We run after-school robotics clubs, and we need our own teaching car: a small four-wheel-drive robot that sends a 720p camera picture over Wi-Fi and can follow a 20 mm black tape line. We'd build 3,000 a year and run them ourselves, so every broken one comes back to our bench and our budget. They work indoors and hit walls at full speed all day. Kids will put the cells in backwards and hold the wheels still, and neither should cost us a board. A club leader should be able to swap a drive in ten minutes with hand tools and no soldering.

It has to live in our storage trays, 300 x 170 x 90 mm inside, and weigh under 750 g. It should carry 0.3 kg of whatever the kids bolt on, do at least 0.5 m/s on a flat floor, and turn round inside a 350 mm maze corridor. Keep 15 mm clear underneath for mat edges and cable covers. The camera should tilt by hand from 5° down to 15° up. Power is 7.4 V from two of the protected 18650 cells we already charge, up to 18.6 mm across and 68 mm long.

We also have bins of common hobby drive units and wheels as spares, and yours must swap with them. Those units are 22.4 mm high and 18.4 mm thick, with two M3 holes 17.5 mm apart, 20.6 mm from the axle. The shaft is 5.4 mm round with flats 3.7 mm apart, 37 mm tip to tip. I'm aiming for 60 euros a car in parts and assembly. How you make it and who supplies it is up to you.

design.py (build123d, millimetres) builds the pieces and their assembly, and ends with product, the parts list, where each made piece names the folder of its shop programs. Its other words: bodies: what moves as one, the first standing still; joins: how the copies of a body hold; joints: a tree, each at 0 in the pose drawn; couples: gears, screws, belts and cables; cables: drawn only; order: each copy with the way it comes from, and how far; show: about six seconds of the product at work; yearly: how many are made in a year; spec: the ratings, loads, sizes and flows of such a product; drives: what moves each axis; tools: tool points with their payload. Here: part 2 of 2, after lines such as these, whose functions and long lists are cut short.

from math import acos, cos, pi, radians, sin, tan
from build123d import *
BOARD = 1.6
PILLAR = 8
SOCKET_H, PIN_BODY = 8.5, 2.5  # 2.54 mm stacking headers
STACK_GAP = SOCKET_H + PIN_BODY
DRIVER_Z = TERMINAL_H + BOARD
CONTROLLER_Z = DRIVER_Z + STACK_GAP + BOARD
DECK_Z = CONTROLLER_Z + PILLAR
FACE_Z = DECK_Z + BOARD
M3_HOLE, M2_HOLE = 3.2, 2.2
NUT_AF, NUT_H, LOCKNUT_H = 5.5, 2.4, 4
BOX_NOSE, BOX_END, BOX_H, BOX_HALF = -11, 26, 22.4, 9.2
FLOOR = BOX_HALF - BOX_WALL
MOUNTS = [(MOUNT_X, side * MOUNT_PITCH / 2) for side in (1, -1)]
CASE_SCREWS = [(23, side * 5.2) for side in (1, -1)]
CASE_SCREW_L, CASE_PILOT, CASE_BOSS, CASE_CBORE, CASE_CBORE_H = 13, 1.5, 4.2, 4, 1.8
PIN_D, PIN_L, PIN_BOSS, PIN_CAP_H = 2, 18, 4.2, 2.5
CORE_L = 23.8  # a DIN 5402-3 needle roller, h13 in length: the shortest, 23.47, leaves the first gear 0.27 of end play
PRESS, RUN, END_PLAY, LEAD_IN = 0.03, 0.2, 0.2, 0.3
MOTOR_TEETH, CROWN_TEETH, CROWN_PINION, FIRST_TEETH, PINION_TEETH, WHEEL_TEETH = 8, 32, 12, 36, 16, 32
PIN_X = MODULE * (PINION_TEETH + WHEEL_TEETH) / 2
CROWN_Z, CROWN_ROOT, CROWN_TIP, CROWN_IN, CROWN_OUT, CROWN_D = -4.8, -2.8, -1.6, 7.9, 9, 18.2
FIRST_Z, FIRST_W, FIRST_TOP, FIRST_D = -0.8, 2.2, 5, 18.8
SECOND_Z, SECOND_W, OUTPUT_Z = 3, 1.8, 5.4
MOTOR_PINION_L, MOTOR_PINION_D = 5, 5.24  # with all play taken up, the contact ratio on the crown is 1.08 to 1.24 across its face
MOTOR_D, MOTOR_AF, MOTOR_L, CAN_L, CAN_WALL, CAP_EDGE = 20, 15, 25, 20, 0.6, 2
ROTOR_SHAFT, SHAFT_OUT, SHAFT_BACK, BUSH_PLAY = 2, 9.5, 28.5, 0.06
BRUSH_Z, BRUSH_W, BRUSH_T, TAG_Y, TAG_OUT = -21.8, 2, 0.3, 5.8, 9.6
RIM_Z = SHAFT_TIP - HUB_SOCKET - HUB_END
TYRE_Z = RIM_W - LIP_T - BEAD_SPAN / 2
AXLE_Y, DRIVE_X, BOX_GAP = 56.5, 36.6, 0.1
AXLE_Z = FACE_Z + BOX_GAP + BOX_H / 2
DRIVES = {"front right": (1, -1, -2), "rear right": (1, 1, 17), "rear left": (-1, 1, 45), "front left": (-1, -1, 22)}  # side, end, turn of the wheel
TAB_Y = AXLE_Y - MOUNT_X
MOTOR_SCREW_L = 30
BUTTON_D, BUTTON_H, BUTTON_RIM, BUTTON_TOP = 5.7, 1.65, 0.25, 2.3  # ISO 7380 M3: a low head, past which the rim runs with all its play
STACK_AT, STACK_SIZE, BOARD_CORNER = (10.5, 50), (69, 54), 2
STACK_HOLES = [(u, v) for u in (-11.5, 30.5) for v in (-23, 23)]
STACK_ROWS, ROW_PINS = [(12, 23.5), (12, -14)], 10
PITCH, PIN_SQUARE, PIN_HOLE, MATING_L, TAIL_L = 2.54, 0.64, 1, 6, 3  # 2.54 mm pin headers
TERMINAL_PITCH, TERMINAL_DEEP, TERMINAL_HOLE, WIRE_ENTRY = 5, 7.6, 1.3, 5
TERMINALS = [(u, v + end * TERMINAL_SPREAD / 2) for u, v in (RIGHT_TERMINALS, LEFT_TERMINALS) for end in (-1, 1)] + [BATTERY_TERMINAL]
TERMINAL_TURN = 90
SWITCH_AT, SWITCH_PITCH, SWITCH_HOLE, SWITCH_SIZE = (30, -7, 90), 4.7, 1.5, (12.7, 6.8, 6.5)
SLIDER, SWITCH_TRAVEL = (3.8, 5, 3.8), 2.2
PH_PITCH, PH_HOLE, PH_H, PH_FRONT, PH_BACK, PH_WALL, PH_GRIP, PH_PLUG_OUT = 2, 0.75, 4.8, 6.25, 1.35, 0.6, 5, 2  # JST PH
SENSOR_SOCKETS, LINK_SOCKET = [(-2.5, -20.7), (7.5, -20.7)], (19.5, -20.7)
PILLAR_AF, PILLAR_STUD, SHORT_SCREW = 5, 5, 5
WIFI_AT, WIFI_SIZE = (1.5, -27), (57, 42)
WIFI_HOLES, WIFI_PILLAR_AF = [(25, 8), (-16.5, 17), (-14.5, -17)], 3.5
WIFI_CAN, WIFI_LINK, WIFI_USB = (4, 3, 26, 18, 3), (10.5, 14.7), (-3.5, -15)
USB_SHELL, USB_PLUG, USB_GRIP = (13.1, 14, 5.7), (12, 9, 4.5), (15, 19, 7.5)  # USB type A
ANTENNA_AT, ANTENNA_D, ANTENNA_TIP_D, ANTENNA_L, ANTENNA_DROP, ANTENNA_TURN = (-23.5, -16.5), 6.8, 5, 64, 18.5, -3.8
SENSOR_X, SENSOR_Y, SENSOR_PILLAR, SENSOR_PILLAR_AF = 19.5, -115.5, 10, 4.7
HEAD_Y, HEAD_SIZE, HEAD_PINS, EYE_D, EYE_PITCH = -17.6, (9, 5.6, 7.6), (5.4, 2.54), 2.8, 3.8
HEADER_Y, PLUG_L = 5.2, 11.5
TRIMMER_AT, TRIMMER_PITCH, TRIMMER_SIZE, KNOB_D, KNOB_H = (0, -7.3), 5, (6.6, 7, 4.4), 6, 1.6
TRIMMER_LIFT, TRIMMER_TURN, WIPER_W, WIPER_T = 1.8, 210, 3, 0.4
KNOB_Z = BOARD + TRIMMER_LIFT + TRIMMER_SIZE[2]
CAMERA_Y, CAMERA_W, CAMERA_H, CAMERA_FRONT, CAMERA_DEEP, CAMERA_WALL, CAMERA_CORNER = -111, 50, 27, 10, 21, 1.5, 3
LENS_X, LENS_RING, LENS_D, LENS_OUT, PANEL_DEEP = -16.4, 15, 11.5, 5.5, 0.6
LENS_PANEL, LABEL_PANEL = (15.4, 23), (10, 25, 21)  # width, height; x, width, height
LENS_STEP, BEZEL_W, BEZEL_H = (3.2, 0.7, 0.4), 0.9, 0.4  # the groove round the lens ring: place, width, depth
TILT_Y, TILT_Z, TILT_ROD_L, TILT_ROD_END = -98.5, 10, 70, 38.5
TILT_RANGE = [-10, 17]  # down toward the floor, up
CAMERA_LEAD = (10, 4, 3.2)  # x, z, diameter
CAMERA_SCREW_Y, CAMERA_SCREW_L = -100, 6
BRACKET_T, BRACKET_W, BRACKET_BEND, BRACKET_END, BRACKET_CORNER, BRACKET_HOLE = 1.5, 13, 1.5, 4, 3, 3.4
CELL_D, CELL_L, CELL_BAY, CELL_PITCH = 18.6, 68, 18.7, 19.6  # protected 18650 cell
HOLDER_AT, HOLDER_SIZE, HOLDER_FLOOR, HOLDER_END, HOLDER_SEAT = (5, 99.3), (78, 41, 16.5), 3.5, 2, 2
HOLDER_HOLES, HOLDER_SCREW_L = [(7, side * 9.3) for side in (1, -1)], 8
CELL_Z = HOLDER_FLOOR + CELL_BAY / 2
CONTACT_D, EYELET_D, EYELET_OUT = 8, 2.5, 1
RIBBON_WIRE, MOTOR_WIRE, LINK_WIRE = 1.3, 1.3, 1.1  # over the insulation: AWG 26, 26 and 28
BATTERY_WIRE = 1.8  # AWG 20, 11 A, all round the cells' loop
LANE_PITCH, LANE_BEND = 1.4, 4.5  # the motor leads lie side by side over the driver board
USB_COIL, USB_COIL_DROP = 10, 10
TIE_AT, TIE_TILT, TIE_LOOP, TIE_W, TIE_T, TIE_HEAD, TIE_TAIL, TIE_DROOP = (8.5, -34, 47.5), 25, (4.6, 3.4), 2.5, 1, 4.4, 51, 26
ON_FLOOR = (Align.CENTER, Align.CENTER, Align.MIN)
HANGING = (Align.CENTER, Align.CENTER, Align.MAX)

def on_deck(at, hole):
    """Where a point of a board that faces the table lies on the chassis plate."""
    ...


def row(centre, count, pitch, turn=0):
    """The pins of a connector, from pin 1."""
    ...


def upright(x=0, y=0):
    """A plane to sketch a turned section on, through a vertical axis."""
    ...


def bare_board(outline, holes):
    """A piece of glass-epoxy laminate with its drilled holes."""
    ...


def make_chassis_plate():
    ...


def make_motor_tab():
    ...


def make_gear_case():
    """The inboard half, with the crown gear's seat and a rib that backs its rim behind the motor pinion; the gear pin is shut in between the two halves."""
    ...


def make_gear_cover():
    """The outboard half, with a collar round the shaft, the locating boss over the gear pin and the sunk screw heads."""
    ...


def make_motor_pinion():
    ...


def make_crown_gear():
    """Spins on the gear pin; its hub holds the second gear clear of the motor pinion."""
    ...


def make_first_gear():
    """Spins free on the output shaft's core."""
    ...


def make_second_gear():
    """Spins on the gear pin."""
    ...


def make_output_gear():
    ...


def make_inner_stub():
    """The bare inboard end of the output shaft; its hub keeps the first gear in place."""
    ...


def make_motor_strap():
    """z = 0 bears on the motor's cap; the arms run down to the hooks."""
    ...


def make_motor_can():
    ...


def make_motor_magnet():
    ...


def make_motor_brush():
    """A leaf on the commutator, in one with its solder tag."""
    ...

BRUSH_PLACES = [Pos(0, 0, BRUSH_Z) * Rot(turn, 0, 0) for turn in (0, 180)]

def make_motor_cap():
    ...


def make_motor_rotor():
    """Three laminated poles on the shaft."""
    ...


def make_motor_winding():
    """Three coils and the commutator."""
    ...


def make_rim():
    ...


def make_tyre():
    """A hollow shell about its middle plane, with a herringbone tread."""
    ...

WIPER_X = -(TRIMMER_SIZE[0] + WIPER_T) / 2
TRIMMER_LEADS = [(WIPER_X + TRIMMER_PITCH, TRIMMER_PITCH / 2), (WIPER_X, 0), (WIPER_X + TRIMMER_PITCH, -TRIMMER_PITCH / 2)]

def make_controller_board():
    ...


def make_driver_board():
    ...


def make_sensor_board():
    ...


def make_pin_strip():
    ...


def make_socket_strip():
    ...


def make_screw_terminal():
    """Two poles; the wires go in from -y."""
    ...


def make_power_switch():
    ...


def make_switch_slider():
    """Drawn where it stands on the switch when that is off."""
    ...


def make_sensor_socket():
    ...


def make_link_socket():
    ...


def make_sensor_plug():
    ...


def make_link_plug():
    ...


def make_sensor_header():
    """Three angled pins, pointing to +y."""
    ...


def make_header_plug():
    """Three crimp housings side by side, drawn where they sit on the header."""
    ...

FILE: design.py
def make_optical_head():
    with BuildPart() as head:
        Box(*HEAD_SIZE, align=ON_FLOOR)
        chamfer(head.edges().filter_by(Axis.Z), 0.5)
        with Locations(*[(*eye, HEAD_SIZE[2]) for eye in row((0, 0), 2, EYE_PITCH)]):
            Hole(EYE_D / 2, 1.4)
            with Locations((0, 0, -1.4)):
                Sphere(EYE_D / 2 - 0.2)
        with GridLocations(0, HEAD_SIZE[1], 1, 2):  # the groove between sender and receiver
            Box(1, 0.8, HEAD_SIZE[2], align=ON_FLOOR, mode=Mode.SUBTRACT)
        with GridLocations(*HEAD_PINS, 2, 2):
            Cylinder(0.3, BOARD + 0.8, align=HANGING)
    return head.part


def make_trimmer():
    """It stands off the board on the shoulders of its legs."""
    with BuildPart() as trimmer:
        with Locations((0, 0, TRIMMER_LIFT)):
            Box(*TRIMMER_SIZE, align=ON_FLOOR)
        chamfer(trimmer.edges().filter_by(Axis.Z), 0.6)
        with Locations(*TRIMMER_LEADS[::2]):
            Box(0.9, 1.4, TRIMMER_LIFT, align=ON_FLOOR)
            Cylinder(0.4, BOARD + 0.8, align=HANGING)
    return trimmer.part


def make_trimmer_wiper():
    """The steel strip that runs down the trimmer's side to its middle pin."""
    with BuildPart() as wiper:
        with BuildSketch(Plane.YZ.offset(WIPER_X)):
            RectangleRounded(WIPER_W, TRIMMER_LIFT + TRIMMER_SIZE[2], 0.5, align=(Align.CENTER, Align.MIN))
            Rectangle(0.8, BOARD + 0.8, align=(Align.CENTER, Align.MAX))
            with Locations((0, TRIMMER_LIFT + TRIMMER_SIZE[2] / 2)):
                Circle(WIPER_W / 4, mode=Mode.SUBTRACT)
        extrude(amount=WIPER_T / 2, both=True)
    return wiper.part


def make_trimmer_knob():
    with BuildPart() as knob:
        Cylinder(KNOB_D / 2, KNOB_H, align=ON_FLOOR)
        with Locations((0, 0, KNOB_H)), PolarLocations(0, 2, angular_range=180):
            Box(3.6, 0.7, 1, align=HANGING, mode=Mode.SUBTRACT)
    return knob.part


# ======== Wi-Fi module (one bought unit)


def make_wifi_board():
    with BuildSketch() as outline:
        RectangleRounded(*WIFI_SIZE, BOARD_CORNER)
    return bare_board(outline.sketch, [(*h, M2_HOLE) for h in WIFI_HOLES] + [(*pin, PH_HOLE) for pin in row(WIFI_LINK, 4, PH_PITCH)])


def make_wifi_can():
    with BuildPart() as can:
        Box(*WIFI_CAN[2:], align=ON_FLOOR)
        fillet(can.edges().group_by(Axis.Z)[-1], 0.5)
    return can.part


def make_usb_socket():
    with BuildPart() as socket:
        Box(*USB_SHELL, align=ON_FLOOR)
        with Locations((0, -USB_SHELL[1] / 2, USB_SHELL[2] / 2)):
            Box(*USB_PLUG, align=(Align.CENTER, Align.MIN, Align.CENTER), mode=Mode.SUBTRACT)
    return socket.part


def make_usb_plug():
    with BuildPart() as plug:
        with Locations((0, -USB_SHELL[1] / 2, USB_SHELL[2] / 2)):
            Box(*USB_GRIP, align=(Align.CENTER, Align.MAX, Align.CENTER))
            fillet(plug.edges().filter_by(Axis.Y), 2)
            Box(USB_PLUG[0] + PRESS, *USB_PLUG[1:], align=(Align.CENTER, Align.MIN, Align.CENTER))
    return plug.part


def make_antenna():
    """Folded forward at its knuckle."""
    with BuildPart() as antenna:
        Cylinder(ANTENNA_D / 2 + 0.3, ANTENNA_DROP - ANTENNA_D / 2 - 1, align=ON_FLOOR)
        Cylinder(ANTENNA_D / 2 - 0.8, ANTENNA_DROP, align=ON_FLOOR)
        with Locations((0, 0, ANTENNA_DROP)):
            Cylinder(ANTENNA_D / 2 + 0.1, ANTENNA_D + 0.4, rotation=(0, 90, 0))
        with Locations(Pos(0, 0, ANTENNA_DROP) * Rot(90, 0, 0)):
            Cone(ANTENNA_D / 2 - 0.1, ANTENNA_TIP_D / 2, ANTENNA_L, align=ON_FLOOR)
    return antenna.part


# ======== Camera (one bought unit) and its bracket


def camera_section(inset, y):
    with BuildSketch(Plane.XZ.offset(-y)) as section:
        RectangleRounded(CAMERA_W - 2 * inset, CAMERA_H - 2 * inset, CAMERA_CORNER - inset)
    return section.sketch


def make_camera_front():
    x, width, height = LABEL_PANEL
    with BuildPart() as front:
        extrude(camera_section(0, 0), amount=-CAMERA_FRONT)
        fillet(front.edges().group_by(Axis.Y)[0], 0.7)
        extrude(camera_section(CAMERA_WALL, CAMERA_WALL + PANEL_DEEP), amount=-CAMERA_FRONT, mode=Mode.SUBTRACT)
        with BuildSketch(Plane.XZ):
            with Locations((LENS_X, 0)):
                RectangleRounded(*LENS_PANEL, 2)
            with Locations((x, 0)):
                RectangleRounded(width, height, 2)
            with Locations(((LENS_X + LENS_PANEL[0] / 2 + x - width / 2) / 2, 0)):
                Rectangle(1, CAMERA_H)
        extrude(amount=-PANEL_DEEP, mode=Mode.SUBTRACT)
        with BuildSketch(Plane.XZ.offset(-PANEL_DEEP)):  # the label panel's fine ribs
            with Locations((x, 0)), GridLocations(0, 1.6, 1, 11):
                Rectangle(width - 3, 0.6)
        extrude(amount=0.25)
        with BuildSketch(Plane.XZ):  # the bezel round the label panel
            with Locations((x, 0)):
                RectangleRounded(width + 2 * BEZEL_W, height + 2 * BEZEL_W, 2 + BEZEL_W)
                RectangleRounded(width, height, 2, mode=Mode.SUBTRACT)
        extrude(amount=BEZEL_H)
        with Locations(Pos(LENS_X, 0, 0) * Rot(90, 0, 0)):
            Cylinder(LENS_D / 2, CAMERA_FRONT, mode=Mode.SUBTRACT)
    return front.part


def make_camera_back():
    x, z, d = CAMERA_LEAD
    with BuildPart() as back:
        extrude(camera_section(0, CAMERA_FRONT), amount=CAMERA_FRONT - CAMERA_DEEP)
        fillet(back.edges().group_by(Axis.Y)[-1], 1.2)
        extrude(camera_section(CAMERA_WALL, CAMERA_FRONT), amount=CAMERA_FRONT - CAMERA_DEEP + CAMERA_WALL, mode=Mode.SUBTRACT)
        with Locations(Pos(0, TILT_Y - CAMERA_Y, TILT_Z - CAMERA_H / 2) * Rot(0, 90, 0)):  # sleeve for the tilt rod
            Cylinder(M3_HOLE / 2 + 0.8, CAMERA_W - CAMERA_WALL)
            Hole(M3_HOLE / 2)
        with Locations(Pos(x, CAMERA_DEEP, z) * Rot(90, 0, 0)):
            Cylinder(d / 2 + 0.1, 3 * CAMERA_WALL, mode=Mode.SUBTRACT)
    return back.part


def make_camera_board():
    with BuildPart() as board:
        extrude(camera_section(CAMERA_WALL, CAMERA_FRONT - 2), amount=-1)
    return board.part


def make_lens_ring():
    with BuildPart() as ring:
        with BuildSketch(Plane.XZ.offset(-PANEL_DEEP)):
            Circle(LENS_RING / 2)
            Circle(LENS_D / 2, mode=Mode.SUBTRACT)
        extrude(amount=LENS_OUT + PANEL_DEEP)
        fillet(ring.edges().group_by(Axis.Y)[0], 0.7)
        place, width, depth = LENS_STEP
        with BuildSketch(Plane.XZ.offset(place)):
            Circle(LENS_RING)
            Circle(LENS_RING / 2 - depth, mode=Mode.SUBTRACT)
        extrude(amount=width, mode=Mode.SUBTRACT)
    return ring.part


def make_lens():
    with BuildPart() as lens:
        with BuildSketch():
            with BuildLine():
                Polyline((2, 2 - LENS_OUT), (LENS_D / 2, 1 - LENS_OUT), (LENS_D / 2, CAMERA_FRONT - 2), (0, CAMERA_FRONT - 2), (0, 1.5 - LENS_OUT))
                TangentArc((0, 1.5 - LENS_OUT), (2, 2 - LENS_OUT), tangent=(1, 0))
            make_face()
        revolve(axis=Axis.Y)
    return lens.part


BRACKET_HOLE_Z = DECK_Z - TILT_Z
BRACKET_SCREW_Y = CAMERA_SCREW_Y - TILT_Y


def make_camera_bracket():
    """A U whose back, z = 0, lies on the deck."""
    height, half = BRACKET_HOLE_Z + BRACKET_END, CAMERA_W / 2
    with BuildPart() as bracket:
        with BuildSketch(Plane.XZ) as section:
            Rectangle(2 * (half + BRACKET_T), height, align=(Align.CENTER, Align.MIN))
            with Locations((0, BRACKET_T)):
                Rectangle(2 * half, height, align=(Align.CENTER, Align.MIN), mode=Mode.SUBTRACT)
            fillet(section.vertices().group_by(Axis.Y)[1], BRACKET_BEND)
            fillet(section.vertices().group_by(Axis.Y)[0], BRACKET_BEND + BRACKET_T)
        extrude(amount=BRACKET_W / 2, both=True)
        fillet(bracket.edges().filter_by(Axis.X).group_by(Axis.Z)[-1], BRACKET_CORNER)
        with Locations(Pos(0, 0, BRACKET_HOLE_Z) * Rot(0, 90, 0)):
            Hole(BRACKET_HOLE / 2)
        with Locations((0, BRACKET_SCREW_Y)):
            Hole(BRACKET_HOLE / 2)
    return bracket.part


# ======== Battery

HOLDER_INSIDE = HOLDER_SIZE[0] / 2 - HOLDER_END


def make_battery_holder():
    """Two troughs whose walls reach past the cells' middles."""
    with BuildPart() as holder:
        Box(*HOLDER_SIZE, align=ON_FLOOR)
        fillet(holder.edges().filter_by(Axis.Z), 2.5)
        with Locations(*[Pos(0, side * CELL_PITCH / 2, CELL_Z) * Rot(0, 90, 0) for side in (1, -1)]):
            Cylinder(CELL_BAY / 2, 2 * HOLDER_INSIDE, mode=Mode.SUBTRACT)
            Hole(EYELET_D / 2)
        with Locations((0, 0, CELL_Z - 3)):  # finger gaps
            Box(CELL_L / 2, 2 * HOLDER_SIZE[1], CELL_D, align=ON_FLOOR, mode=Mode.SUBTRACT)
        with Locations(*[(*h, HOLDER_SEAT) for h in HOLDER_HOLES]):
            Cone(1.5, 3.36, 1.86, align=HANGING, mode=Mode.SUBTRACT)  # ISO 10642 M3 head
            Cylinder(3.36, HOLDER_FLOOR, align=ON_FLOOR, mode=Mode.SUBTRACT)
            Hole(M3_HOLE / 2)
    return holder.part


def make_holder_contact():
    """On its eyelet; z = 0 is the holder's end wall."""
    with BuildPart() as contact:
        Cone(CONTACT_D / 2 - 1.5, CONTACT_D / 2 - 2, HOLDER_INSIDE - CELL_L / 2, align=ON_FLOOR)
        Cylinder(EYELET_D / 2, HOLDER_END, align=HANGING)
        with Locations((0, 0, -HOLDER_END)):
            Cylinder(EYELET_D / 2 + 0.75, EYELET_OUT, align=HANGING)
    return contact.part


def make_cell():
    with BuildPart() as cell:
        Cylinder(CELL_D / 2, CELL_L - 1.2, align=ON_FLOOR)
        chamfer(cell.edges().filter_by(GeomType.CIRCLE), 0.4)
        Cylinder(3.3, CELL_L, align=ON_FLOOR)
    return cell.part


# ======== Fasteners


def pan_screw(d, length, head_d, head_h, point=0.0):
    """A cross-recessed pan head screw; a tapping screw has a point."""
    tip = point or 0.12 * d
    with BuildPart() as screw:
        with BuildSketch(upright()):
            with BuildLine():
                Polyline((0.28 * head_d, head_h), (0, head_h), (0, -length), (0.1 * d if point else d / 2 - tip, -length),
                         (d / 2, tip - length), (d / 2, 0), (head_d / 2, 0), (head_d / 2, 0.42 * head_h))
                TangentArc((head_d / 2, 0.42 * head_h), (0.28 * head_d, head_h), tangent=(0, 1))
            make_face()
        revolve(axis=Axis.Z)
        with Locations((0, 0, head_h)), PolarLocations(0, 2, angular_range=180):
            Box(0.52 * head_d, 0.22 * d, 0.6 * head_h, align=HANGING, mode=Mode.SUBTRACT)
    return screw.part


def m3_screw(length):
    return pan_screw(3, length, 5.6, 2.4)


def make_motor_screw():
    with BuildPart() as screw:
        with BuildSketch(upright()):
            with BuildLine():
                Polyline((BUTTON_TOP / 2, BUTTON_H), (0, BUTTON_H), (0, -MOTOR_SCREW_L), (1.5, -MOTOR_SCREW_L), (1.5, 0),
                         (BUTTON_D / 2, 0), (BUTTON_D / 2, BUTTON_RIM))
                RadiusArc((BUTTON_D / 2, BUTTON_RIM), (BUTTON_TOP / 2, BUTTON_H), -BUTTON_D / 2)
            make_face()
        revolve(axis=Axis.Z)
        chamfer(screw.edges().group_by(Axis.Z)[0], LEAD_IN)
        with BuildSketch(Plane.XY.offset(BUTTON_H)):
            RegularPolygon(1, 6, major_radius=False)
        extrude(amount=-1.1, mode=Mode.SUBTRACT)
    return screw.part


def make_case_screw():
    return pan_screw(2, CASE_SCREW_L, 3.8, 1.66, point=1.6)


def make_wifi_screw():
    return pan_screw(2, SHORT_SCREW, 4, 1.6)


def make_holder_screw():
    with BuildPart() as screw:
        Cylinder(1.5, HOLDER_SCREW_L, align=HANGING)
        chamfer(screw.edges().group_by(Axis.Z)[0], LEAD_IN)
        Cone(1.5, 3.36, 1.86, align=HANGING)
        with BuildSketch():
            RegularPolygon(1, 6, major_radius=False)
        extrude(amount=-1.1, mode=Mode.SUBTRACT)
    return screw.part


def make_tilt_rod():
    with BuildPart() as rod:
        Cylinder(1.5, TILT_ROD_L, align=HANGING)
        chamfer(rod.edges().filter_by(GeomType.CIRCLE), LEAD_IN)
    return rod.part


def make_nut():
    corner = NUT_AF / 2 / cos(radians(30))
    with BuildPart() as nut:
        Cylinder(corner + 0.02, NUT_H, align=ON_FLOOR)
        chamfer(nut.edges().filter_by(GeomType.CIRCLE), 0.35)
        with BuildSketch():
            RegularPolygon(corner, 6)
        extrude(amount=NUT_H, mode=Mode.INTERSECT)
        Hole(1.5)
    return nut.part


def make_locknut():
    with BuildPart() as nut:
        add(make_nut())
        Cylinder(NUT_AF / 2 - 0.1, LOCKNUT_H, align=ON_FLOOR)
        fillet(nut.edges().group_by(Axis.Z)[-1], 0.6)
        Hole(1.5)
    return nut.part


def pillar(d, across, length, stud=0):
    """A hexagon pillar, tapped through, or tapped at the top with a stud below."""
    with BuildPart() as post:
        with BuildSketch():
            RegularPolygon(across / 2, 6, major_radius=False)
        extrude(amount=length)
        with Locations((0, 0, length)):
            Hole(d / 2, 2 * d if stud else length)
        if stud:
            Cylinder(d / 2, stud, align=HANGING)
    return post.part


def dowel(length):
    with BuildPart() as pin:
        Cylinder(PIN_D / 2, length, align=ON_FLOOR)
        chamfer(pin.edges().filter_by(GeomType.CIRCLE), 0.2)
    return pin.part


def make_cable_tie():
    """Closed round the leads, which run along y; its tail is left uncut."""
    width, height = TIE_LOOP
    with BuildPart() as tie:
        with BuildSketch(Plane.XZ):
            RectangleRounded(width + 2 * TIE_T, height + 2 * TIE_T, 1 + TIE_T)
        extrude(amount=TIE_W / 2, both=True)
        with Locations((-(width + TIE_HEAD) / 2, 0, 0)):
            Box(TIE_HEAD - 1, TIE_HEAD - 0.6, TIE_HEAD - 1)
        with Locations(Pos(0, 0, -(height + TIE_T) / 2) * Rot(-TIE_DROOP - 3, 0, 0)):
            Box(TIE_W, TIE_TAIL, TIE_T, align=(Align.CENTER, Align.MIN, Align.CENTER))
        with BuildSketch(Plane.XZ):
            RectangleRounded(width, height, 1)
        extrude(amount=TIE_W, both=True, mode=Mode.SUBTRACT)
    return tie.part


# ======== Places

OVER = Rot(0, 180, 0)
GEARBOXES = [Plane(origin=(side * DRIVE_X, end * AXLE_Y, AXLE_Z), x_dir=(0, -end, 0), z_dir=(side, 0, 0)).location for side, end, _ in DRIVES.values()]
TURNED = [(box, turn) for box, (_, _, turn) in zip(GEARBOXES, DRIVES.values())]
MOTOR = Plane(origin=(BOX_END, 0, 0), x_dir=(0, 0, -1), z_dir=(-1, 0, 0)).location
STRAP = Plane(origin=(BOX_END + MOTOR_L, 0, 0), x_dir=(0, 0, 1), z_dir=(1, 0, 0)).location
SPUR_RATIO, FIRST_RATIO, CROWN_RATIO = WHEEL_TEETH / PINION_TEETH, FIRST_TEETH / CROWN_PINION, CROWN_TEETH / MOTOR_TEETH
RATIO = SPUR_RATIO ** 2 * FIRST_RATIO * CROWN_RATIO
SHAFTS = [box * Rot(0, 0, turn) for box, turn in TURNED]
ROTORS = [box * MOTOR * Rot(0, 0, RATIO * turn) for box, turn in TURNED]
TABS = [Plane(origin=(side * (DRIVE_X + way * (BOX_HALF + BOARD / 2)) - BOARD / 2, end * TAB_Y, FACE_Z), x_dir=(0, 1, 0), z_dir=(1, 0, 0)).location
        for side, end, _ in DRIVES.values() for way in (-1, 1)]
CONTROLLER = Pos(*STACK_AT, CONTROLLER_Z) * OVER
DRIVER = Pos(*STACK_AT, DRIVER_Z) * OVER
WIFI = Pos(*WIFI_AT, CONTROLLER_Z) * OVER
SENSORS = [Pos(side * SENSOR_X, SENSOR_Y, FACE_Z + SENSOR_PILLAR + BOARD) * OVER for side in (1, -1)]
CAMERA = Pos(0, CAMERA_Y, CAMERA_H / 2)
HOLDER = Pos(*HOLDER_AT, DECK_Z) * OVER
TERMINAL_PLACES = [DRIVER * Pos(*at, BOARD) * Rot(0, 0, TERMINAL_TURN) for at in TERMINALS]
SOCKET_PLACES = [DRIVER * Pos(*at, BOARD) for at in SENSOR_SOCKETS]
LINK_PLACES = [DRIVER * Pos(*LINK_SOCKET, BOARD), WIFI * Pos(*WIFI_LINK, BOARD) * Rot(0, 0, 180)]
HEADER_PLACES = [sensor * Pos(0, HEADER_Y, BOARD) for sensor in SENSORS]
SWITCH = DRIVER * Pos(*SWITCH_AT[:2], BOARD) * Rot(0, 0, SWITCH_AT[2])
USB_PLACE = WIFI * Pos(*WIFI_USB, BOARD)
CONTACT_PLACES = [HOLDER * Pos(end * HOLDER_INSIDE, side * CELL_PITCH / 2, CELL_Z) * Rot(0, -90 * end, 0) for end in (1, -1) for side in (-1, 1)]

if __name__ == "__main__":
    tab, case, cover, strap = make_motor_tab(), make_gear_case(), make_gear_cover(), make_motor_strap()
    pinion, crown, first, second = make_motor_pinion(), make_crown_gear(), make_first_gear(), make_second_gear()
    output, stub, gear_pin, core = make_output_gear(), make_inner_stub(), dowel(PIN_L), dowel(CORE_L)
    can, cap, magnet, brush = make_motor_can(), make_motor_cap(), make_motor_magnet(), make_motor_brush()
    rotor, winding, rim, tyre = make_motor_rotor(), make_motor_winding(), make_rim(), make_tyre()
    case_screw, motor_screw, short_screw, nut = make_case_screw(), make_motor_screw(), m3_screw(SHORT_SCREW), make_nut()
    wifi_screw, holder_screw, contact, cell = make_wifi_screw(), make_holder_screw(), make_holder_contact(), make_cell()
    deck_pillar, stack_pillar = pillar(3, PILLAR_AF, PILLAR), pillar(3, PILLAR_AF, STACK_GAP, PILLAR_STUD)
    wifi_pillar, sensor_pillar = pillar(2, WIFI_PILLAR_AF, PILLAR), pillar(3, SENSOR_PILLAR_AF, SENSOR_PILLAR)
    sensor, head, header, header_plug = make_sensor_board(), make_optical_head(), make_sensor_header(), make_header_plug()
    trimmer, knob, terminal, pins, sockets = make_trimmer(), make_trimmer_knob(), make_screw_terminal(), make_pin_strip(), make_socket_strip()
    sensor_socket, sensor_plug, link_socket, link_plug = make_sensor_socket(), make_sensor_plug(), make_link_socket(), make_link_plug()
    tilt, locknut, wiper = Pos(0, TILT_Y, TILT_Z), make_locknut(), make_trimmer_wiper()
    assembly = Compound(children=[
        Pos(0, 0, DECK_Z) * make_chassis_plate(),  # Chassis plate-1
        *[place * tab for place in TABS],  # Motor tab
        *[box * Rot(180, 0, 0) * case for box in GEARBOXES],  # Gear case
        *[box * cover for box in GEARBOXES],  # Gear cover
        *[box * Pos(*at, BOX_HALF - CASE_CBORE_H) * case_screw for box in GEARBOXES for at in CASE_SCREWS],  # Case screw
        *[box * Pos(PIN_X, 0, -FLOOR) * gear_pin for box in GEARBOXES],  # Gear pin
        *[box * Pos(PIN_X, 0, CROWN_Z) * Rot(0, 0, -SPUR_RATIO ** 2 * FIRST_RATIO * turn) * crown for box, turn in TURNED],  # Crown gear
        *[box * Pos(0, 0, FIRST_Z) * Rot(0, 0, SPUR_RATIO ** 2 * turn) * first for box, turn in TURNED],  # First gear
        *[box * Pos(PIN_X, 0, SECOND_Z) * Rot(0, 0, -SPUR_RATIO * turn) * second for box, turn in TURNED],  # Second gear
        *[shaft * Pos(0, 0, OUTPUT_Z) * output for shaft in SHAFTS],  # Output gear
        *[shaft * Pos(0, 0, -CORE_L / 2) * core for shaft in SHAFTS],  # Shaft core
        *[shaft * Rot(180, 0, 0) * Pos(0, 0, OUTPUT_Z) * stub for shaft in SHAFTS],  # Inner stub
        *[shaft * Pos(0, 0, RIM_Z) * rim for shaft in SHAFTS],  # Rim
        *[shaft * Pos(0, 0, RIM_Z + TYRE_Z) * tyre for shaft in SHAFTS],  # Tyre
        *[box * MOTOR * can for box in GEARBOXES],  # Motor can
        *[box * MOTOR * cap for box in GEARBOXES],  # Motor cap
        *[box * MOTOR * Rot(0, 0, turn) * magnet for box in GEARBOXES for turn in (0, 180)],  # Motor magnet
        *[box * MOTOR * place * brush for box in GEARBOXES for place in BRUSH_PLACES],  # Motor brush
        *[place * rotor for place in ROTORS],  # Motor rotor
        *[place * winding for place in ROTORS],  # Motor winding
        *[place * Pos(0, 0, SHAFT_OUT - MOTOR_PINION_L) * pinion for place in ROTORS],  # Motor pinion
        *[box * STRAP * strap for box in GEARBOXES],  # Motor strap
        *[box * Pos(*at, BOX_HALF + BOARD) * motor_screw for box in GEARBOXES for at in MOUNTS],  # Motor screw
        *[box * Pos(*at, -BOX_HALF - BOARD - NUT_H) * Rot(0, 0, 90) * nut for box in GEARBOXES for at in MOUNTS],  # Nut
        HOLDER * make_battery_holder(),  # Battery holder-1
        *[place * contact for place in CONTACT_PLACES],  # Holder contact
        *[HOLDER * Pos(side * CELL_L / 2, side * CELL_PITCH / 2, CELL_Z) * Rot(0, -90 * side, 0) * cell for side in (-1, 1)],  # Cell
        *[HOLDER * Pos(*at, HOLDER_SEAT) * holder_screw for at in HOLDER_HOLES],  # Holder screw
        *[Pos(*on_deck(HOLDER_AT, at), FACE_Z) * nut for at in HOLDER_HOLES],  # Nut
        *[CONTROLLER * Pos(*at, -PILLAR) * deck_pillar for at in STACK_HOLES],  # Deck pillar
        CONTROLLER * make_controller_board(),  # Controller board-1
        *[CONTROLLER * Pos(*at, BOARD) * sockets for at in STACK_ROWS],  # Socket strip
        *[CONTROLLER * Pos(*at, BOARD) * stack_pillar for at in STACK_HOLES],  # Stack pillar
        DRIVER * make_driver_board(),  # Driver board-1
        *[DRIVER * Pos(*at, 0) * Rot(180, 0, 0) * pins for at in STACK_ROWS],  # Pin strip
        *[place * terminal for place in TERMINAL_PLACES],  # Screw terminal
        SWITCH * make_power_switch(),  # Power switch-1
        SWITCH * make_switch_slider(),  # Switch slider-1
        *[place * sensor_socket for place in SOCKET_PLACES],  # Sensor socket
        *[place * sensor_plug for place in SOCKET_PLACES],  # Sensor plug
        *[place * link_socket for place in LINK_PLACES],  # Link socket
        *[place * link_plug for place in LINK_PLACES],  # Link plug
        *[Pos(*on_deck(STACK_AT, at), FACE_Z) * short_screw for at in STACK_HOLES],  # Pillar screw
        *[DRIVER * Pos(*at, BOARD) * short_screw for at in STACK_HOLES],  # Pillar screw
        *[WIFI * Pos(*at, -PILLAR) * wifi_pillar for at in WIFI_HOLES],  # Wifi pillar
        *[Pos(*on_deck(WIFI_AT, at), FACE_Z) * wifi_screw for at in WIFI_HOLES],  # Wifi screw
        *[WIFI * Pos(*at, BOARD) * wifi_screw for at in WIFI_HOLES],  # Wifi screw
        WIFI * make_wifi_board(),  # Wifi board-1
        WIFI * Pos(*WIFI_CAN[:2], BOARD) * make_wifi_can(),  # Wifi can-1
        USB_PLACE * make_usb_socket(),  # USB socket-1
        USB_PLACE * make_usb_plug(),  # USB plug-1
        WIFI * Pos(*ANTENNA_AT, BOARD) * Rot(0, 0, ANTENNA_TURN) * make_antenna(),  # Antenna-1
        *[place * Pos(0, 0, BOARD) * sensor_pillar for place in SENSORS],  # Sensor pillar
        *[place * Pos(0, 0, 2 * BOARD + SENSOR_PILLAR) * short_screw for place in SENSORS],  # Pillar screw
        *[place * OVER * short_screw for place in SENSORS],  # Pillar screw
        *[place * sensor for place in SENSORS],  # Sensor board
        *[place * Pos(0, HEAD_Y) * OVER * head for place in SENSORS],  # Optical head
        *[place * Pos(*TRIMMER_AT, BOARD) * trimmer for place in SENSORS],  # Trimmer
        *[place * Pos(*TRIMMER_AT, BOARD) * wiper for place in SENSORS],  # Trimmer wiper
        *[place * Pos(*TRIMMER_AT, KNOB_Z) * knob for place in SENSORS],  # Trimmer knob
        *[place * header for place in HEADER_PLACES],  # Sensor header
        *[place * header_plug for place in HEADER_PLACES],  # Header plug
        Pos(0, TILT_Y, DECK_Z) * OVER * make_camera_bracket(),  # Camera bracket-1
        Pos(0, CAMERA_SCREW_Y, FACE_Z) * m3_screw(CAMERA_SCREW_L),  # Bracket screw-1
        Pos(0, CAMERA_SCREW_Y, DECK_Z - BRACKET_T - NUT_H) * nut,  # Nut-11
        CAMERA * make_camera_front(),  # Camera front-1
        CAMERA * make_camera_back(),  # Camera back-1
        CAMERA * make_camera_board(),  # Camera board-1
        CAMERA * Pos(LENS_X, 0) * make_lens_ring(),  # Lens ring-1
        CAMERA * Pos(LENS_X, 0) * make_lens(),  # Lens-1
        tilt * Rot(0, 90, 0) * Pos(0, 0, TILT_ROD_END) * make_tilt_rod(),  # Tilt rod-1
        *[tilt * Rot(0, 90 * side, 0) * Pos(0, 0, CAMERA_W / 2 + BRACKET_T) * Rot(0, 0, 90) * locknut for side in (1, -1)],  # Locknut
        Pos(TIE_AT) * Rot(TIE_TILT, 0, 0) * make_cable_tie(),  # Cable tie-1
    ])


# ======== Leads


def names(piece, *numbers):
    return [f"{piece}-{n}" for n in numbers]


def point(place, x, y, z):
    return tuple((place * Pos(x, y, z)).position)


def lead(finish, d, points, start, end, ends_on="frame"):
    """A wire through the points, which leaves along start and arrives along end; a point may carry its own direction."""
    spots = [Vector(p[:3]) for p in points]
    ways = [Vector(start), *[(b - a).normalized() + (c - b).normalized() for a, b, c in zip(spots, spots[1:], spots[2:])], Vector(end)]
    ways = [Vector(p[3]) if len(p) > 3 else way for p, way in zip(points, ways)]
    carriers = ["frame"] * (len(points) - 2) + [ends_on] * 2
    return {"d": d, "finish": finish, "through": [[body, list(p), list(way.normalized())] for body, p, way in zip(carriers, spots, ways)]}


DOWN, UP, AHEAD, BACK, RIGHT, LEFT = (0, 0, -1), (0, 0, 1), (0, -1, 0), (0, 1, 0), (1, 0, 0), (-1, 0, 0)

RIBBONS = [  # colours from -x to +x; the ribbon's middle as x, y, z and the heading of its width
    (("#19b394", "#f2e030", "#f08a24"),
     [(23, -89, 41, -20), (25, -77, 38, 5), (18.5, -62.5, 37.5, 30), (10.5, -48.5, 38.7, 22), (8, -40, 43, 5), (8.5, -34, 46.8, 0), (6, -25.5, 52.5, 10),
      (5, -17, 62, 0), (6, -11, 69.5, -15), (10, -6, 73.5, -40), (15, -0.5, 70, -40), (20.5, 3, 63, -30), (23.5, 5.5, 53, -10),
      (23, 5.4, 42, 0), (22.7, 5.2, 33, 0), (21, 4.5, 21, 0), (16.5, 6.5, 11.5, 0)]),
    (("#f2f2ee", "#9a9a98", "#1c1c1c"),
     [(-17.5, -90.5, 43, -25), (-11.5, -85, 43.5, -50), (-4.5, -81, 42.5, -55), (2, -75.5, 41.5, -35), (4.5, -66, 41.5, -10), (6, -52.5, 42, -7),
      (8.5, -42, 44.8, -5), (8.5, -34, 48.2, 0), (10, -25.5, 53, 0), (9.5, -17, 59, 0), (8.5, -11.5, 66, -15), (11, -6.5, 70, -40), (15, -2.5, 67, -40),
      (19, 1.5, 61, -30), (21.7, 3.5, 52, -10), (21.7, 3.4, 42, 0), (21.5, 3.3, 33, 0), (18.5, 1.5, 22, 0), (8.5, 4, 11.5, 0)])]
MOTOR_LEADS = [  # one to a pole, in the poles' order: drive, tag (1: the upper), colour, way to the cable hole, place in the hole
    (0, 1, "#d8261c", [(24.5, -3.5, 52.5), (25.2, 2, 49)], (25.2, 3)),
    (0, -1, "#6b4226", [(22, -5.5, 39.5), (21.5, -1, 38.5)], (23.6, 1.6)),
    (1, 1, "#f2d21c", [(23.5, 9, 49.5), (22, 10.2, 44)], (22, 10.3)),
    (1, -1, "#f08a24", [], (22.8, 8.2)),
    (3, 1, "#1f4fd0", [(-21, -5, 50.5), (-10, 2, 51), (2.5, 8, 52), (11, 10, 50), (16.5, 10, 45.5)], (18.2, 9.4)),
    (3, -1, "#19b394", [(-21.5, -5, 38.5), (-17, 0, 42), (-11.5, 4, 47), (-1, 5.5, 52), (9, 8, 52), (16.5, 8, 47)], (19, 7.4)),
    (2, 1, "#1c1c1c", [(-16.5, 11.5, 47), (-3.5, 14.5, 47), (9, 14.5, 48), (17, 11.5, 45)], (20, 10.5)),
    (2, -1, "#b9bcbe", [(-21.5, 7.5, 37.5), (-13.5, 9.5, 40), (-5.5, 13, 44.5), (7, 13, 45), (14.5, 9.5, 42.5)], (16.8, 7.8))]
POLES = [point(place, x, -1, WIRE_ENTRY) for place in TERMINAL_PLACES for x, _ in row((0, 0), 2, TERMINAL_PITCH)]
PLUG_BACK = -PH_FRONT - PH_PLUG_OUT


def sensor_leads():
    for (colours, way), header, socket in zip(RIBBONS, HEADER_PLACES, SOCKET_PLACES):
        for k, colour in zip((-1, 0, 1), colours):
            between = [(x + k * RIBBON_WIRE * cos(radians(a)), y + k * RIBBON_WIRE * sin(radians(a)), z) for x, y, z, a in way]
            ends = point(header, -k * PITCH, PIN_BODY / 2 + PLUG_L, PIN_BODY / 2), point(socket, -k * PH_PITCH, PLUG_BACK, PH_H / 2)
            yield lead(f"{colour} plastic", RIBBON_WIRE, [ends[0], *between, ends[1]], BACK, BACK)


def motor_leads():
    """From the tags through the cable hole, down in front of the stack and along the driver board, inboard of the terminals and 14 or more from the tyres."""
    for k, ((drive, tag, colour, way, (hx, hy)), (x, y, z)) in enumerate(zip(MOTOR_LEADS, POLES)):
        side, end, _ = list(DRIVES.values())[drive]
        start = (side * (DRIVE_X - TAG_OUT), end * (AXLE_Y - BOX_END + BRUSH_Z), AXLE_Z + tag * TAG_Y)
        mouth = TERMINAL_DEEP / 2 - 1
        front, lane = POLES[0][0] - mouth - LANE_BEND - k * LANE_PITCH, x - mouth - LANE_BEND - k % 4 * LANE_PITCH
        below = [(hx, hy, FACE_Z - 0.5, DOWN), (front, POLES[0][1] - 3 * LANE_BEND, z + 2 * LANE_BEND, DOWN), (front, POLES[0][1] - LANE_BEND, z, BACK)]
        if k:
            below.append((lane, y - LANE_BEND, z, BACK))
        below += [(lane + LANE_BEND, y, z, RIGHT), (x, y, z)]
        yield lead(f"{colour} plastic", MOTOR_WIRE, [start, *way, *below], (-side, -end * 0.3 * bool(way), 0), RIGHT)


def deck_leads():
    ends = [point(place, 0, 0, -HOLDER_END - EYELET_OUT) for place in CONTACT_PLACES]
    for colour, start, (x, y, z), out in (("#d8261c", ends[0], POLES[-2], 7), ("#1c1c1c", ends[1], POLES[-1], 10)):  # battery: plus, minus
        way = [(start[0] - out, start[1] - 7, start[2] - 4, (0, -1, -0.6)), (x - 11 - out, y + 8, z + 1.5), (x - 5, y, z, RIGHT)]
        yield lead(f"{colour} plastic", BATTERY_WIRE, [start, *way, (x, y, z)], LEFT, RIGHT)
    yield lead("#1c1c1c plastic", BATTERY_WIRE, [ends[2], (ends[2][0] + CELL_PITCH / 2, HOLDER_AT[1], ends[2][2], AHEAD if ends[2][1] > ends[3][1] else BACK), ends[3]], RIGHT, LEFT)
    for (x, _), colour in zip(row((0, 0), 4, PH_PITCH), ("#d8261c", "#1c1c1c", "#f2f2ee", "#19b394")):  # Wi-Fi: 5 V, ground, serial out and in
        yield lead(f"{colour} plastic", LINK_WIRE, [point(LINK_PLACES[1], -x, PLUG_BACK, PH_H / 2), point(LINK_PLACES[0], x, PLUG_BACK, PH_H / 2)], BACK, BACK)
    x, z, d = CAMERA_LEAD
    px, py, pz = point(USB_PLACE, 0, -USB_SHELL[1] / 2 - USB_GRIP[1], USB_SHELL[2] / 2)
    coil = [(px + USB_COIL * (1 - cos(k * pi / 2)), py - USB_COIL * sin(k * pi / 2), pz - k * USB_COIL_DROP / 4) for k in range(4)]  # slack to tilt and unplug
    yield lead("black rubber", d, [*coil, (px, py, pz - USB_COIL_DROP, AHEAD), (*point(CAMERA, x, CAMERA_DEEP, z), AHEAD), point(CAMERA, x, CAMERA_FRONT - 1, z)],
               AHEAD, AHEAD, "camera")


# ======== Motion and order of assembly

FORWARD = [-1, 0, 0]
bodies, joints, couples, drives, joins, gearmotors, mounting, wheels = {"frame": ["Chassis plate-1"]}, [], [], [], [], [], [], []
for n, ((name, (side, end, _)), box) in enumerate(zip(DRIVES.items(), GEARBOXES), 1):
    out, inward, rearward, pair = [side, 0, 0], [-side, 0, 0], [0, -end, 0], (2 * n - 1, 2 * n)
    axle, pin, motor_axis = point(box, 0, 0, 0), point(box, PIN_X, 0, 0), point(box, BOX_END, 0, 0)
    train = [  # body, its copies, a point of its axis, the axis, ratio to the one before, the gears that mesh
        ("wheel", ["Output gear", "Shaft core", "Inner stub", "Rim", "Tyre"], axle, FORWARD, None, None),
        ("second gear", ["Second gear"], pin, FORWARD, -SPUR_RATIO, ["Second gear", "Output gear"]),
        ("first gear", ["First gear"], axle, FORWARD, -SPUR_RATIO, ["First gear", "Second gear"]),
        ("crown gear", ["Crown gear"], pin, FORWARD, -FIRST_RATIO, ["Crown gear", "First gear"]),
        ("rotor", ["Motor rotor", "Motor winding", "Motor pinion"], motor_axis, [0, side * end, 0], CROWN_RATIO, ["Motor pinion", "Crown gear"])]
    for k, (body, pieces, at, axis, ratio, mesh) in enumerate(train):
        bodies[f"{name} {body}"] = [f"{piece}-{n}" for piece in pieces]
        joints.append({"name": f"{name} {body}", "type": "hinge", "on": "frame", "moves": f"{name} {body}", "at": at, "axis": axis})
        if ratio:
            couples.append({"follows": f"{name} {body}", "drive": f"{name} {train[k - 1][0]}", "ratio": ratio, "between": [f"{piece}-{n}" for piece in mesh]})
    # At 6 V: 9600 rpm, and 2.5 N mm stalled at the rotor, through 48:1 at two thirds efficiency
    drives.append({"joint": f"{name} wheel", "by": [f"Motor can-{n}", f"Motor rotor-{n}"], "rated": 0.03, "peak": 0.08, "speed": 1200})
    # The core carries no drive torque, and the housing shuts in both mouldings on it; the flats drive the rim.
    joins += [[f"{a}-{n}", f"{b}-{n}", how] for a, b, how in (
        ("Shaft core", "Output gear", "press"), ("Shaft core", "Inner stub", "press"),
        ("Motor pinion", "Motor rotor", "press"), ("Rim", "Output gear", "press"), ("Tyre", "Rim", "press"),
        ("Motor strap", "Gear case", "snap"), ("Motor strap", "Gear cover", "snap"))]
    motor = [f"Motor {piece}-{n}" for piece in ("can", "cap", "rotor", "winding")] + names("Motor magnet", *pair) + names("Motor brush", *pair)
    gearmotors += [
        {"group": f"{name} motor", "steps": [{"put": motor}, {"put": [f"Motor pinion-{n}"], "from": [0, end, 0], "travel": 8}]},
        {"group": f"{name} gearmotor", "steps": [
            {"put": [f"Gear case-{n}"]},
            *[{"put": [f"{piece}-{n}"], "from": out, "travel": 35} for piece in (  # teeth, pins and journals get silicone grease before the cover goes on
                "Gear pin", "Inner stub", "Shaft core", "Crown gear", "First gear", "Second gear", "Output gear", "Gear cover")],
            {"put": names("Case screw", *pair), "from": out, "travel": 20},
            {"put": [f"@{name} motor"], "from": rearward, "travel": 25},
            {"put": [f"Motor strap-{n}"], "from": rearward, "travel": 30}]}]
    # One gripper holds the inner tab up in its slot. The other slides the drive in along the plate until the outer tab
    # seats in its notch; the upper screw then carries the inner tab, and the lower nut lies in its trap.
    lower, upper = pair[::side * end]
    mounting += [
        {"group": f"{name} drive", "steps": [
            {"put": [f"@{name} gearmotor"]},
            {"put": [f"Motor tab-{pair[1]}"], "from": out, "travel": 15},
            {"put": [f"Motor screw-{upper}"], "from": out, "travel": 40}]},
        {"put": [f"Motor tab-{pair[0]}"], "from": DOWN, "travel": 30},
        {"put": [f"@{name} drive"], "from": out, "travel": 45},
        {"put": [f"Nut-{upper}"], "from": inward, "travel": 12},
        {"put": [f"Nut-{lower}"], "path": [[0, 0, 5], [-side * 12, 0, 0]]},
        {"put": [f"Motor screw-{lower}"], "from": out, "travel": 40}]
    wheels += [
        {"group": f"{name} wheel", "steps": [{"put": [f"Rim-{n}"]}, {"put": [f"Tyre-{n}"], "from": inward, "travel": 30}]},
        {"put": [f"@{name} wheel"], "from": out, "travel": 20}]

# Set by hand: the camera's tilt, the power switch and the two trimmers.
bodies["camera"], bodies["slider"] = ["Camera front-1", "Camera back-1", "Camera board-1", "Lens ring-1", "Lens-1"], ["Switch slider-1"]
joints += [
    {"name": "camera tilt", "type": "hinge", "on": "frame", "moves": "camera", "at": [0, TILT_Y, TILT_Z], "axis": RIGHT, "range": TILT_RANGE,
     "holds_by": ["Camera bracket-1", "Camera back-1"], "lifted": True},
    {"name": "power", "type": "slide", "on": "frame", "moves": "slider", "at": point(SWITCH, 0, -SWITCH_SIZE[1] / 2, SWITCH_SIZE[2] / 2), "axis": BACK,
     "range": [0, SWITCH_TRAVEL], "holds_by": ["Power switch-1", "Switch slider-1"]}]
for n, place in enumerate(SENSORS, 1):
    bodies[f"trimmer {n}"] = [f"Trimmer knob-{n}"]
    joints.append({"name": f"threshold {n}", "type": "hinge", "on": "frame", "moves": f"trimmer {n}", "at": point(place, *TRIMMER_AT, KNOB_Z),
                   "axis": DOWN, "range": [-TRIMMER_TURN / 2, TRIMMER_TURN / 2], "holds_by": [f"Trimmer-{n}", f"Trimmer knob-{n}"]})

joins += [[copy, "Driver board-1", "solder"] for copy in
          names("Pin strip", 1, 2) + names("Screw terminal", 1, 2, 3, 4, 5) + names("Sensor socket", 1, 2) + ["Link socket-1", "Power switch-1"]]
joins += [["Link socket-2", "Wifi board-1", "solder"], ["USB plug-1", "USB socket-1", "press"]]
for n in (1, 2):
    joins += [[f"{piece}-{n}", f"Sensor board-{n}", "solder"] for piece in ("Optical head", "Trimmer", "Sensor header")]
    joins += [[f"Socket strip-{n}", "Controller board-1", "solder"], [f"Cell-{n}", "Battery holder-1", "snap"]]
    joins += [[f"{a}-{n}", f"{b}-{n}", "press"] for a, b in (
        ("Header plug", "Sensor header"), ("Sensor plug", "Sensor socket"), ("Link plug", "Link socket"), ("Pin strip", "Socket strip"))]


def put(copies, way=None, travel=15):
    return {"put": copies, "from": way, "travel": travel} if way else {"put": copies}


order = [
    *gearmotors,
    {"group": "controller", "steps": [put(["Controller board-1"]), put(names("Socket strip", 1, 2), DOWN)]},
    {"group": "driver", "steps": [
        put(["Driver board-1"]), put(names("Pin strip", 1, 2), UP), put(names("Screw terminal", 1, 2, 3, 4, 5), DOWN),
        put(["Power switch-1", "Switch slider-1", "Link socket-1", *names("Sensor socket", 1, 2)], DOWN)]},
    {"group": "wifi", "steps": [put(["Wifi board-1", "Wifi can-1", "USB socket-1", "Antenna-1"]), put(["Link socket-2"], DOWN)]},
    *[{"group": f"sensor {n}", "steps": [
        put([f"Sensor board-{n}"]), put([f"Optical head-{n}"], UP), put([f"Trimmer-{n}", f"Trimmer wiper-{n}", f"Trimmer knob-{n}"], DOWN),
        put([f"Sensor header-{n}"], DOWN)]}
      for n in (1, 2)],
    put(["Chassis plate-1"]),
    put(names("Pillar screw", 1, 2, 3, 4) + names("Wifi screw", 1, 2, 3), UP),  # each hangs in its hole, and its pillar is run onto it
    put(names("Deck pillar", 1, 2, 3, 4) + names("Wifi pillar", 1, 2, 3), DOWN),
    put(["Battery holder-1", *names("Holder contact", 1, 2, 3, 4)], DOWN),
    put(["Holder screw-1"], DOWN, 25), put(["Nut-9"], UP),
    put(["Holder screw-2"], DOWN, 25), put(["Nut-10"], UP),
    *mounting,
    put(["Pillar screw-9"], DOWN), put(["Sensor pillar-1"], UP),
    put(["Pillar screw-10"], DOWN), put(["Sensor pillar-2"], UP),
    put(["@sensor 1"], UP), put(["@sensor 2"], UP),
    put(names("Pillar screw", 11, 12), UP),
    put(["@controller"], DOWN, 20),
    put(names("Stack pillar", 1, 2, 3, 4), DOWN, 20),
    put(["@driver"], DOWN, 20),
    put(names("Pillar screw", 5, 6, 7, 8), DOWN),
    put(["Bracket screw-1"], UP),
    put(["Camera bracket-1"], DOWN, 30),
    put(["Nut-11"], DOWN, 30),
    put(bodies["camera"], DOWN, 35),
    put(["Tilt rod-1"], LEFT, 75),
    put(["Locknut-1"], RIGHT), put(["Locknut-2"], LEFT),
    put(["@wifi"], DOWN, 30),
    put(names("Wifi screw", 4, 5, 6), DOWN),
    put(["USB plug-1"], AHEAD, 10),
    put(["Link plug-1", *names("Sensor plug", 1, 2)], AHEAD, 7),
    put(["Link plug-2"], BACK, 7),
    put(names("Header plug", 1, 2), BACK, 8),
    {"put": ["Cable tie-1"], "in_place": "tied"},
    *wheels,
    put(["Cell-1"], DOWN, 25), put(["Cell-2"], DOWN, 25)]


def drive_to(right, left, seconds):
    """Both wheels of a side turn alike."""
    return {"move": {f"{name} wheel": right if side > 0 else left for name, (side, _, _) in DRIVES.items()}, "seconds": seconds}


def made(folder, material, finish, **more):
    return {"folder": folder, "material": material, "finish": finish, **more}


def unit(name, material, finish, grams, **more):
    return {"bought": name, "material": material, "finish": finish, "grams": grams, **more}


def thread(d, pitch, start, end, male=False):
    return {"male": male, "d": d, "pitch": pitch, "from": [0, 0, start], "to": [0, 0, end]}


YELLOW, WHITE, BLACK, LAMINATE, NICKEL = "#f7d117 plastic", "#f1eee2 plastic", "black plastic", "#141615 plastic", "nickel"
MOTOR_130 = "size 130 brushed DC motor 6 V 1.2 W with knurled shaft and ring varistor"
WEBCAM = "USB camera 720p 5 V 0.8 W"
WIFI_MODULE = "Wi-Fi video module 5 V 1.5 W with USB host and antenna"
HOLDER_18650 = "battery holder for two 18650 cells in series"
SLIDE_SWITCH = "slide switch SS-12D11 30 V 5 A"
TRIMMER_10K = "trimmer RM-065 10k"

product = {
    "name": "Four-wheel-drive Wi-Fi camera car",
    "yearly": 3000,
    "pieces": {
        "Chassis plate": made("chassis_plate", "FR4", LAMINATE),
        "Motor tab": made("motor_tab", "FR4", LAMINATE),
        "Gear case": made("gear_case", "ABS", "#f7dc3c plastic"),
        "Gear cover": made("gear_cover", "ABS", "#f7dc3c plastic"),
        "Motor pinion": made("motor_pinion", "acetal (POM)", WHITE),
        "Crown gear": made("crown_gear", "acetal (POM)", WHITE),
        "First gear": made("first_gear", "acetal (POM)", WHITE),
        "Second gear": made("second_gear", "acetal (POM)", WHITE),
        "Output gear": made("output_gear", "acetal (POM)", WHITE),
        "Inner stub": made("inner_stub", "acetal (POM)", WHITE),
        "Motor strap": made("motor_strap", "PP", "clear", flexible=True),
        "Rim": made("rim", "ABS", YELLOW),
        "Tyre": made("tyre", "rubber NR", "black rubber"),
        "Camera bracket": made("camera_bracket", "steel DC01", "black paint"),
        "Controller board": made("controller_board", "FR4", "#1b4f9c plastic"),
        "Driver board": made("driver_board", "FR4", "#1b4f9c plastic"),
        "Sensor board": made("sensor_board", "FR4", LAMINATE),
        "Motor can": unit(MOTOR_130, "steel", "zinc steel", 5.5),
        "Motor cap": unit(MOTOR_130, "PA6", "#e6e2cf plastic", 1),
        "Motor magnet": unit(MOTOR_130, "ferrite", "dark grey paint", 1.7),
        "Motor brush": unit(MOTOR_130, "phosphor bronze", "brass", 0.06),
        "Motor rotor": unit(MOTOR_130, "steel", "steel", 4.7),
        "Motor winding": unit(MOTOR_130, "copper", "copper", 2.4),
        "Gear pin": {"bought": f"ISO2338 {PIN_D}x{PIN_L}"},
        "Shaft core": unit(f"hardened steel needle roller DIN 5402-3 {PIN_D} x {CORE_L}, length h13", "bearing steel 100Cr6", "steel", 0.6),
        "Case screw": {"bought": f"TAPPING 2x{CASE_SCREW_L}", "finish": NICKEL},
        # The machine screws are bought with a nylon locking patch, which their standard names leave out
        "Motor screw": {"bought": f"ISO7380 M3x{MOTOR_SCREW_L}", "finish": NICKEL},
        "Pillar screw": {"bought": f"ISO7045 M3x{SHORT_SCREW}", "finish": NICKEL},
        "Wifi screw": {"bought": f"ISO7045 M2x{SHORT_SCREW}", "finish": NICKEL},
        "Bracket screw": {"bought": f"ISO7045 M3x{CAMERA_SCREW_L}", "finish": NICKEL},
        "Tilt rod": {"bought": f"ROD M3x{TILT_ROD_L}", "finish": NICKEL},
        "Holder screw": {"bought": f"ISO10642 M3x{HOLDER_SCREW_L}", "finish": NICKEL},
        "Nut": {"bought": "ISO4032 M3", "finish": NICKEL},
        "Locknut": {"bought": "ISO10511 M3", "finish": NICKEL},
        "Deck pillar": unit(f"brass hexagon pillar M3 x {PILLAR}", "brass", "brass", 1.05, threads=[thread(3, 0.5, 0, PILLAR)]),
        "Stack pillar": unit(f"brass hexagon pillar M3 x {STACK_GAP:g} with stud", "brass", "brass", 1.95,
                             threads=[thread(3, 0.5, STACK_GAP, STACK_GAP - 6), thread(3, 0.5, 0, -PILLAR_STUD, male=True)]),
        "Wifi pillar": unit(f"brass hexagon pillar M2 x {PILLAR}", "brass", "brass", 0.5, threads=[thread(2, 0.4, 0, PILLAR)]),
        "Sensor pillar": unit(f"brass hexagon pillar M3 x {SENSOR_PILLAR}", "brass", "brass", 1, threads=[thread(3, 0.5, 0, SENSOR_PILLAR)]),
        "Battery holder": unit(HOLDER_18650, "PP", BLACK, 14),
        "Holder contact": unit(HOLDER_18650, "steel", NICKEL, 0.4),
        "Cell": unit("lithium-ion cell 18650 3.7 V 2600 mAh with protection circuit and PTC thermistor", "steel", "#2f7fd0 plastic", 47),
        "Socket strip": unit(f"socket strip 1 x {ROW_PINS}, 2.54 mm", "PBT-GF30", BLACK, 1),
        "Pin strip": unit(f"pin header 1 x {ROW_PINS}, 2.54 mm", "PBT-GF30", BLACK, 0.6),
        "Screw terminal": unit("screw terminal block, 2 poles, 5 mm, 10 A", "PA6", "#4cc79a plastic", 2),
        "Power switch": unit(SLIDE_SWITCH, "PA6", BLACK, 1.9),
        "Switch slider": unit(SLIDE_SWITCH, "PA6", BLACK, 0.1),
        "Sensor socket": unit("JST S3B-PH-K connector socket", "PA6", WHITE, 0.2),
        "Sensor plug": unit("JST PHR-3 connector plug", "PA6", WHITE, 0.2),
        "Link socket": unit("JST S4B-PH-K connector socket", "PA6", WHITE, 0.3),
        "Link plug": unit("JST PHR-4 connector plug", "PA6", WHITE, 0.3),
        "Sensor header": unit("angled pin header 1 x 3, 2.54 mm", "PBT-GF30", BLACK, 0.2),
        "Header plug": unit("crimp connector plug 1 x 3, 2.54 mm", "PA6", BLACK, 0.4),
        "Optical head": unit("reflective infrared sensor, 940 nm, 60 mA at most, range 25 mm at 20 mA", "PC", "#222326 plastic", 0.5),
        "Trimmer": unit(TRIMMER_10K, "PA6", BLACK, 0.25),
        "Trimmer wiper": unit(TRIMMER_10K, "steel", NICKEL, 0.05),
        "Trimmer knob": unit(TRIMMER_10K, "PA6", "#e8b62c plastic", 0.1),
        "Wifi board": unit(WIFI_MODULE, "FR4", "#1b4f9c plastic", 14),
        "Wifi can": unit(WIFI_MODULE, "steel", NICKEL, 4),
        "USB socket": unit(WIFI_MODULE, "steel", NICKEL, 2),
        "Antenna": unit(WIFI_MODULE, "TPE", "#ececec plastic", 7),
        "USB plug": unit("USB A connector plug, moulded on the camera's lead", "PVC", BLACK, 5),
        "Camera front": unit(WEBCAM, "ABS", "#cfcdc9 paint", 6),
        "Camera back": unit(WEBCAM, "ABS", BLACK, 6),
        "Camera board": unit(WEBCAM, "FR4", "green plastic", 5),
        "Lens ring": unit(WEBCAM, "ABS", "chrome", 1),
        "Lens": unit(WEBCAM, "glass", "#0c0d10 plastic", 4),
        "Cable tie": unit("cable tie 2.5 x 80", "PA6", "#f4f4f0 plastic", 0.25),
    },
    "bodies": bodies,
    "joins": joins,
    "joints": joints,
    "couples": couples,
    "drives": drives,
    "tools": [{"on": "Chassis plate-1", "at": [0, 0, DECK_Z], "payload_kg": 0.3}],
    # Rails:
    #   7.4 V, 2.6 Ah, 6.5 A at most: two cells, charged outside the car -> terminal J5 -> 5 A resettable fuse -> Q1, which blocks reversed
    #     cells -> Q2 (12 A). The power switch carries only Q2's gate current; off, it cuts the drives and all else.
    #   5 V, 2 A: the driver board's step-down converter, which runs from 3 V and up to 100 % duty, and keeps 4.7 V when all four motors start
    #     on cells at 6.8 V, where the firmware stops them -> controller, line sensors, Wi-Fi module, camera.
    # Loads:
    #   each side's motors, 1.4 A each when stalled, pulsed down to 6 V: a bridge of 12 A transistors with dead time, and a shunt. By it a comparator
    #     chops the side at 2.9 A, and the controller sees a stall (PC1, PC2). Each motor has its own 0.65 A resettable fuse (opens at 1.3 A) and
    #     terminal, with its upper tag on pole 1. Right, U1 and Q3 to Q6: front J1, red and brown; rear J2, yellow and orange.
    #     Left, U2 and Q7 to Q10: front J3, blue and green; rear J4, black and grey.
    #   line sensors, 50 mA each: sockets J6 and J7 -> ribbon leads; outputs to the controller's PD2 and PD4.
    #   Wi-Fi module, 0.3 A: socket J8 -> four wires, with the controller's serial line at 3.3 V. Camera, 0.16 A: its USB lead.
    "cables": [*sensor_leads(), *motor_leads(), *deck_leads()],
    "order": order,
    "show": [{"move": {"power": SWITCH_TRAVEL}, "seconds": 0.4},
             drive_to(540, 540, 1.8), drive_to(900, 630, 1.2), drive_to(540, 990, 1.4), drive_to(180, 630, 1.4)],
    "spec": {"size": [152, 259.5, 77.6], "grams": 660, "volts": 7.4},
}
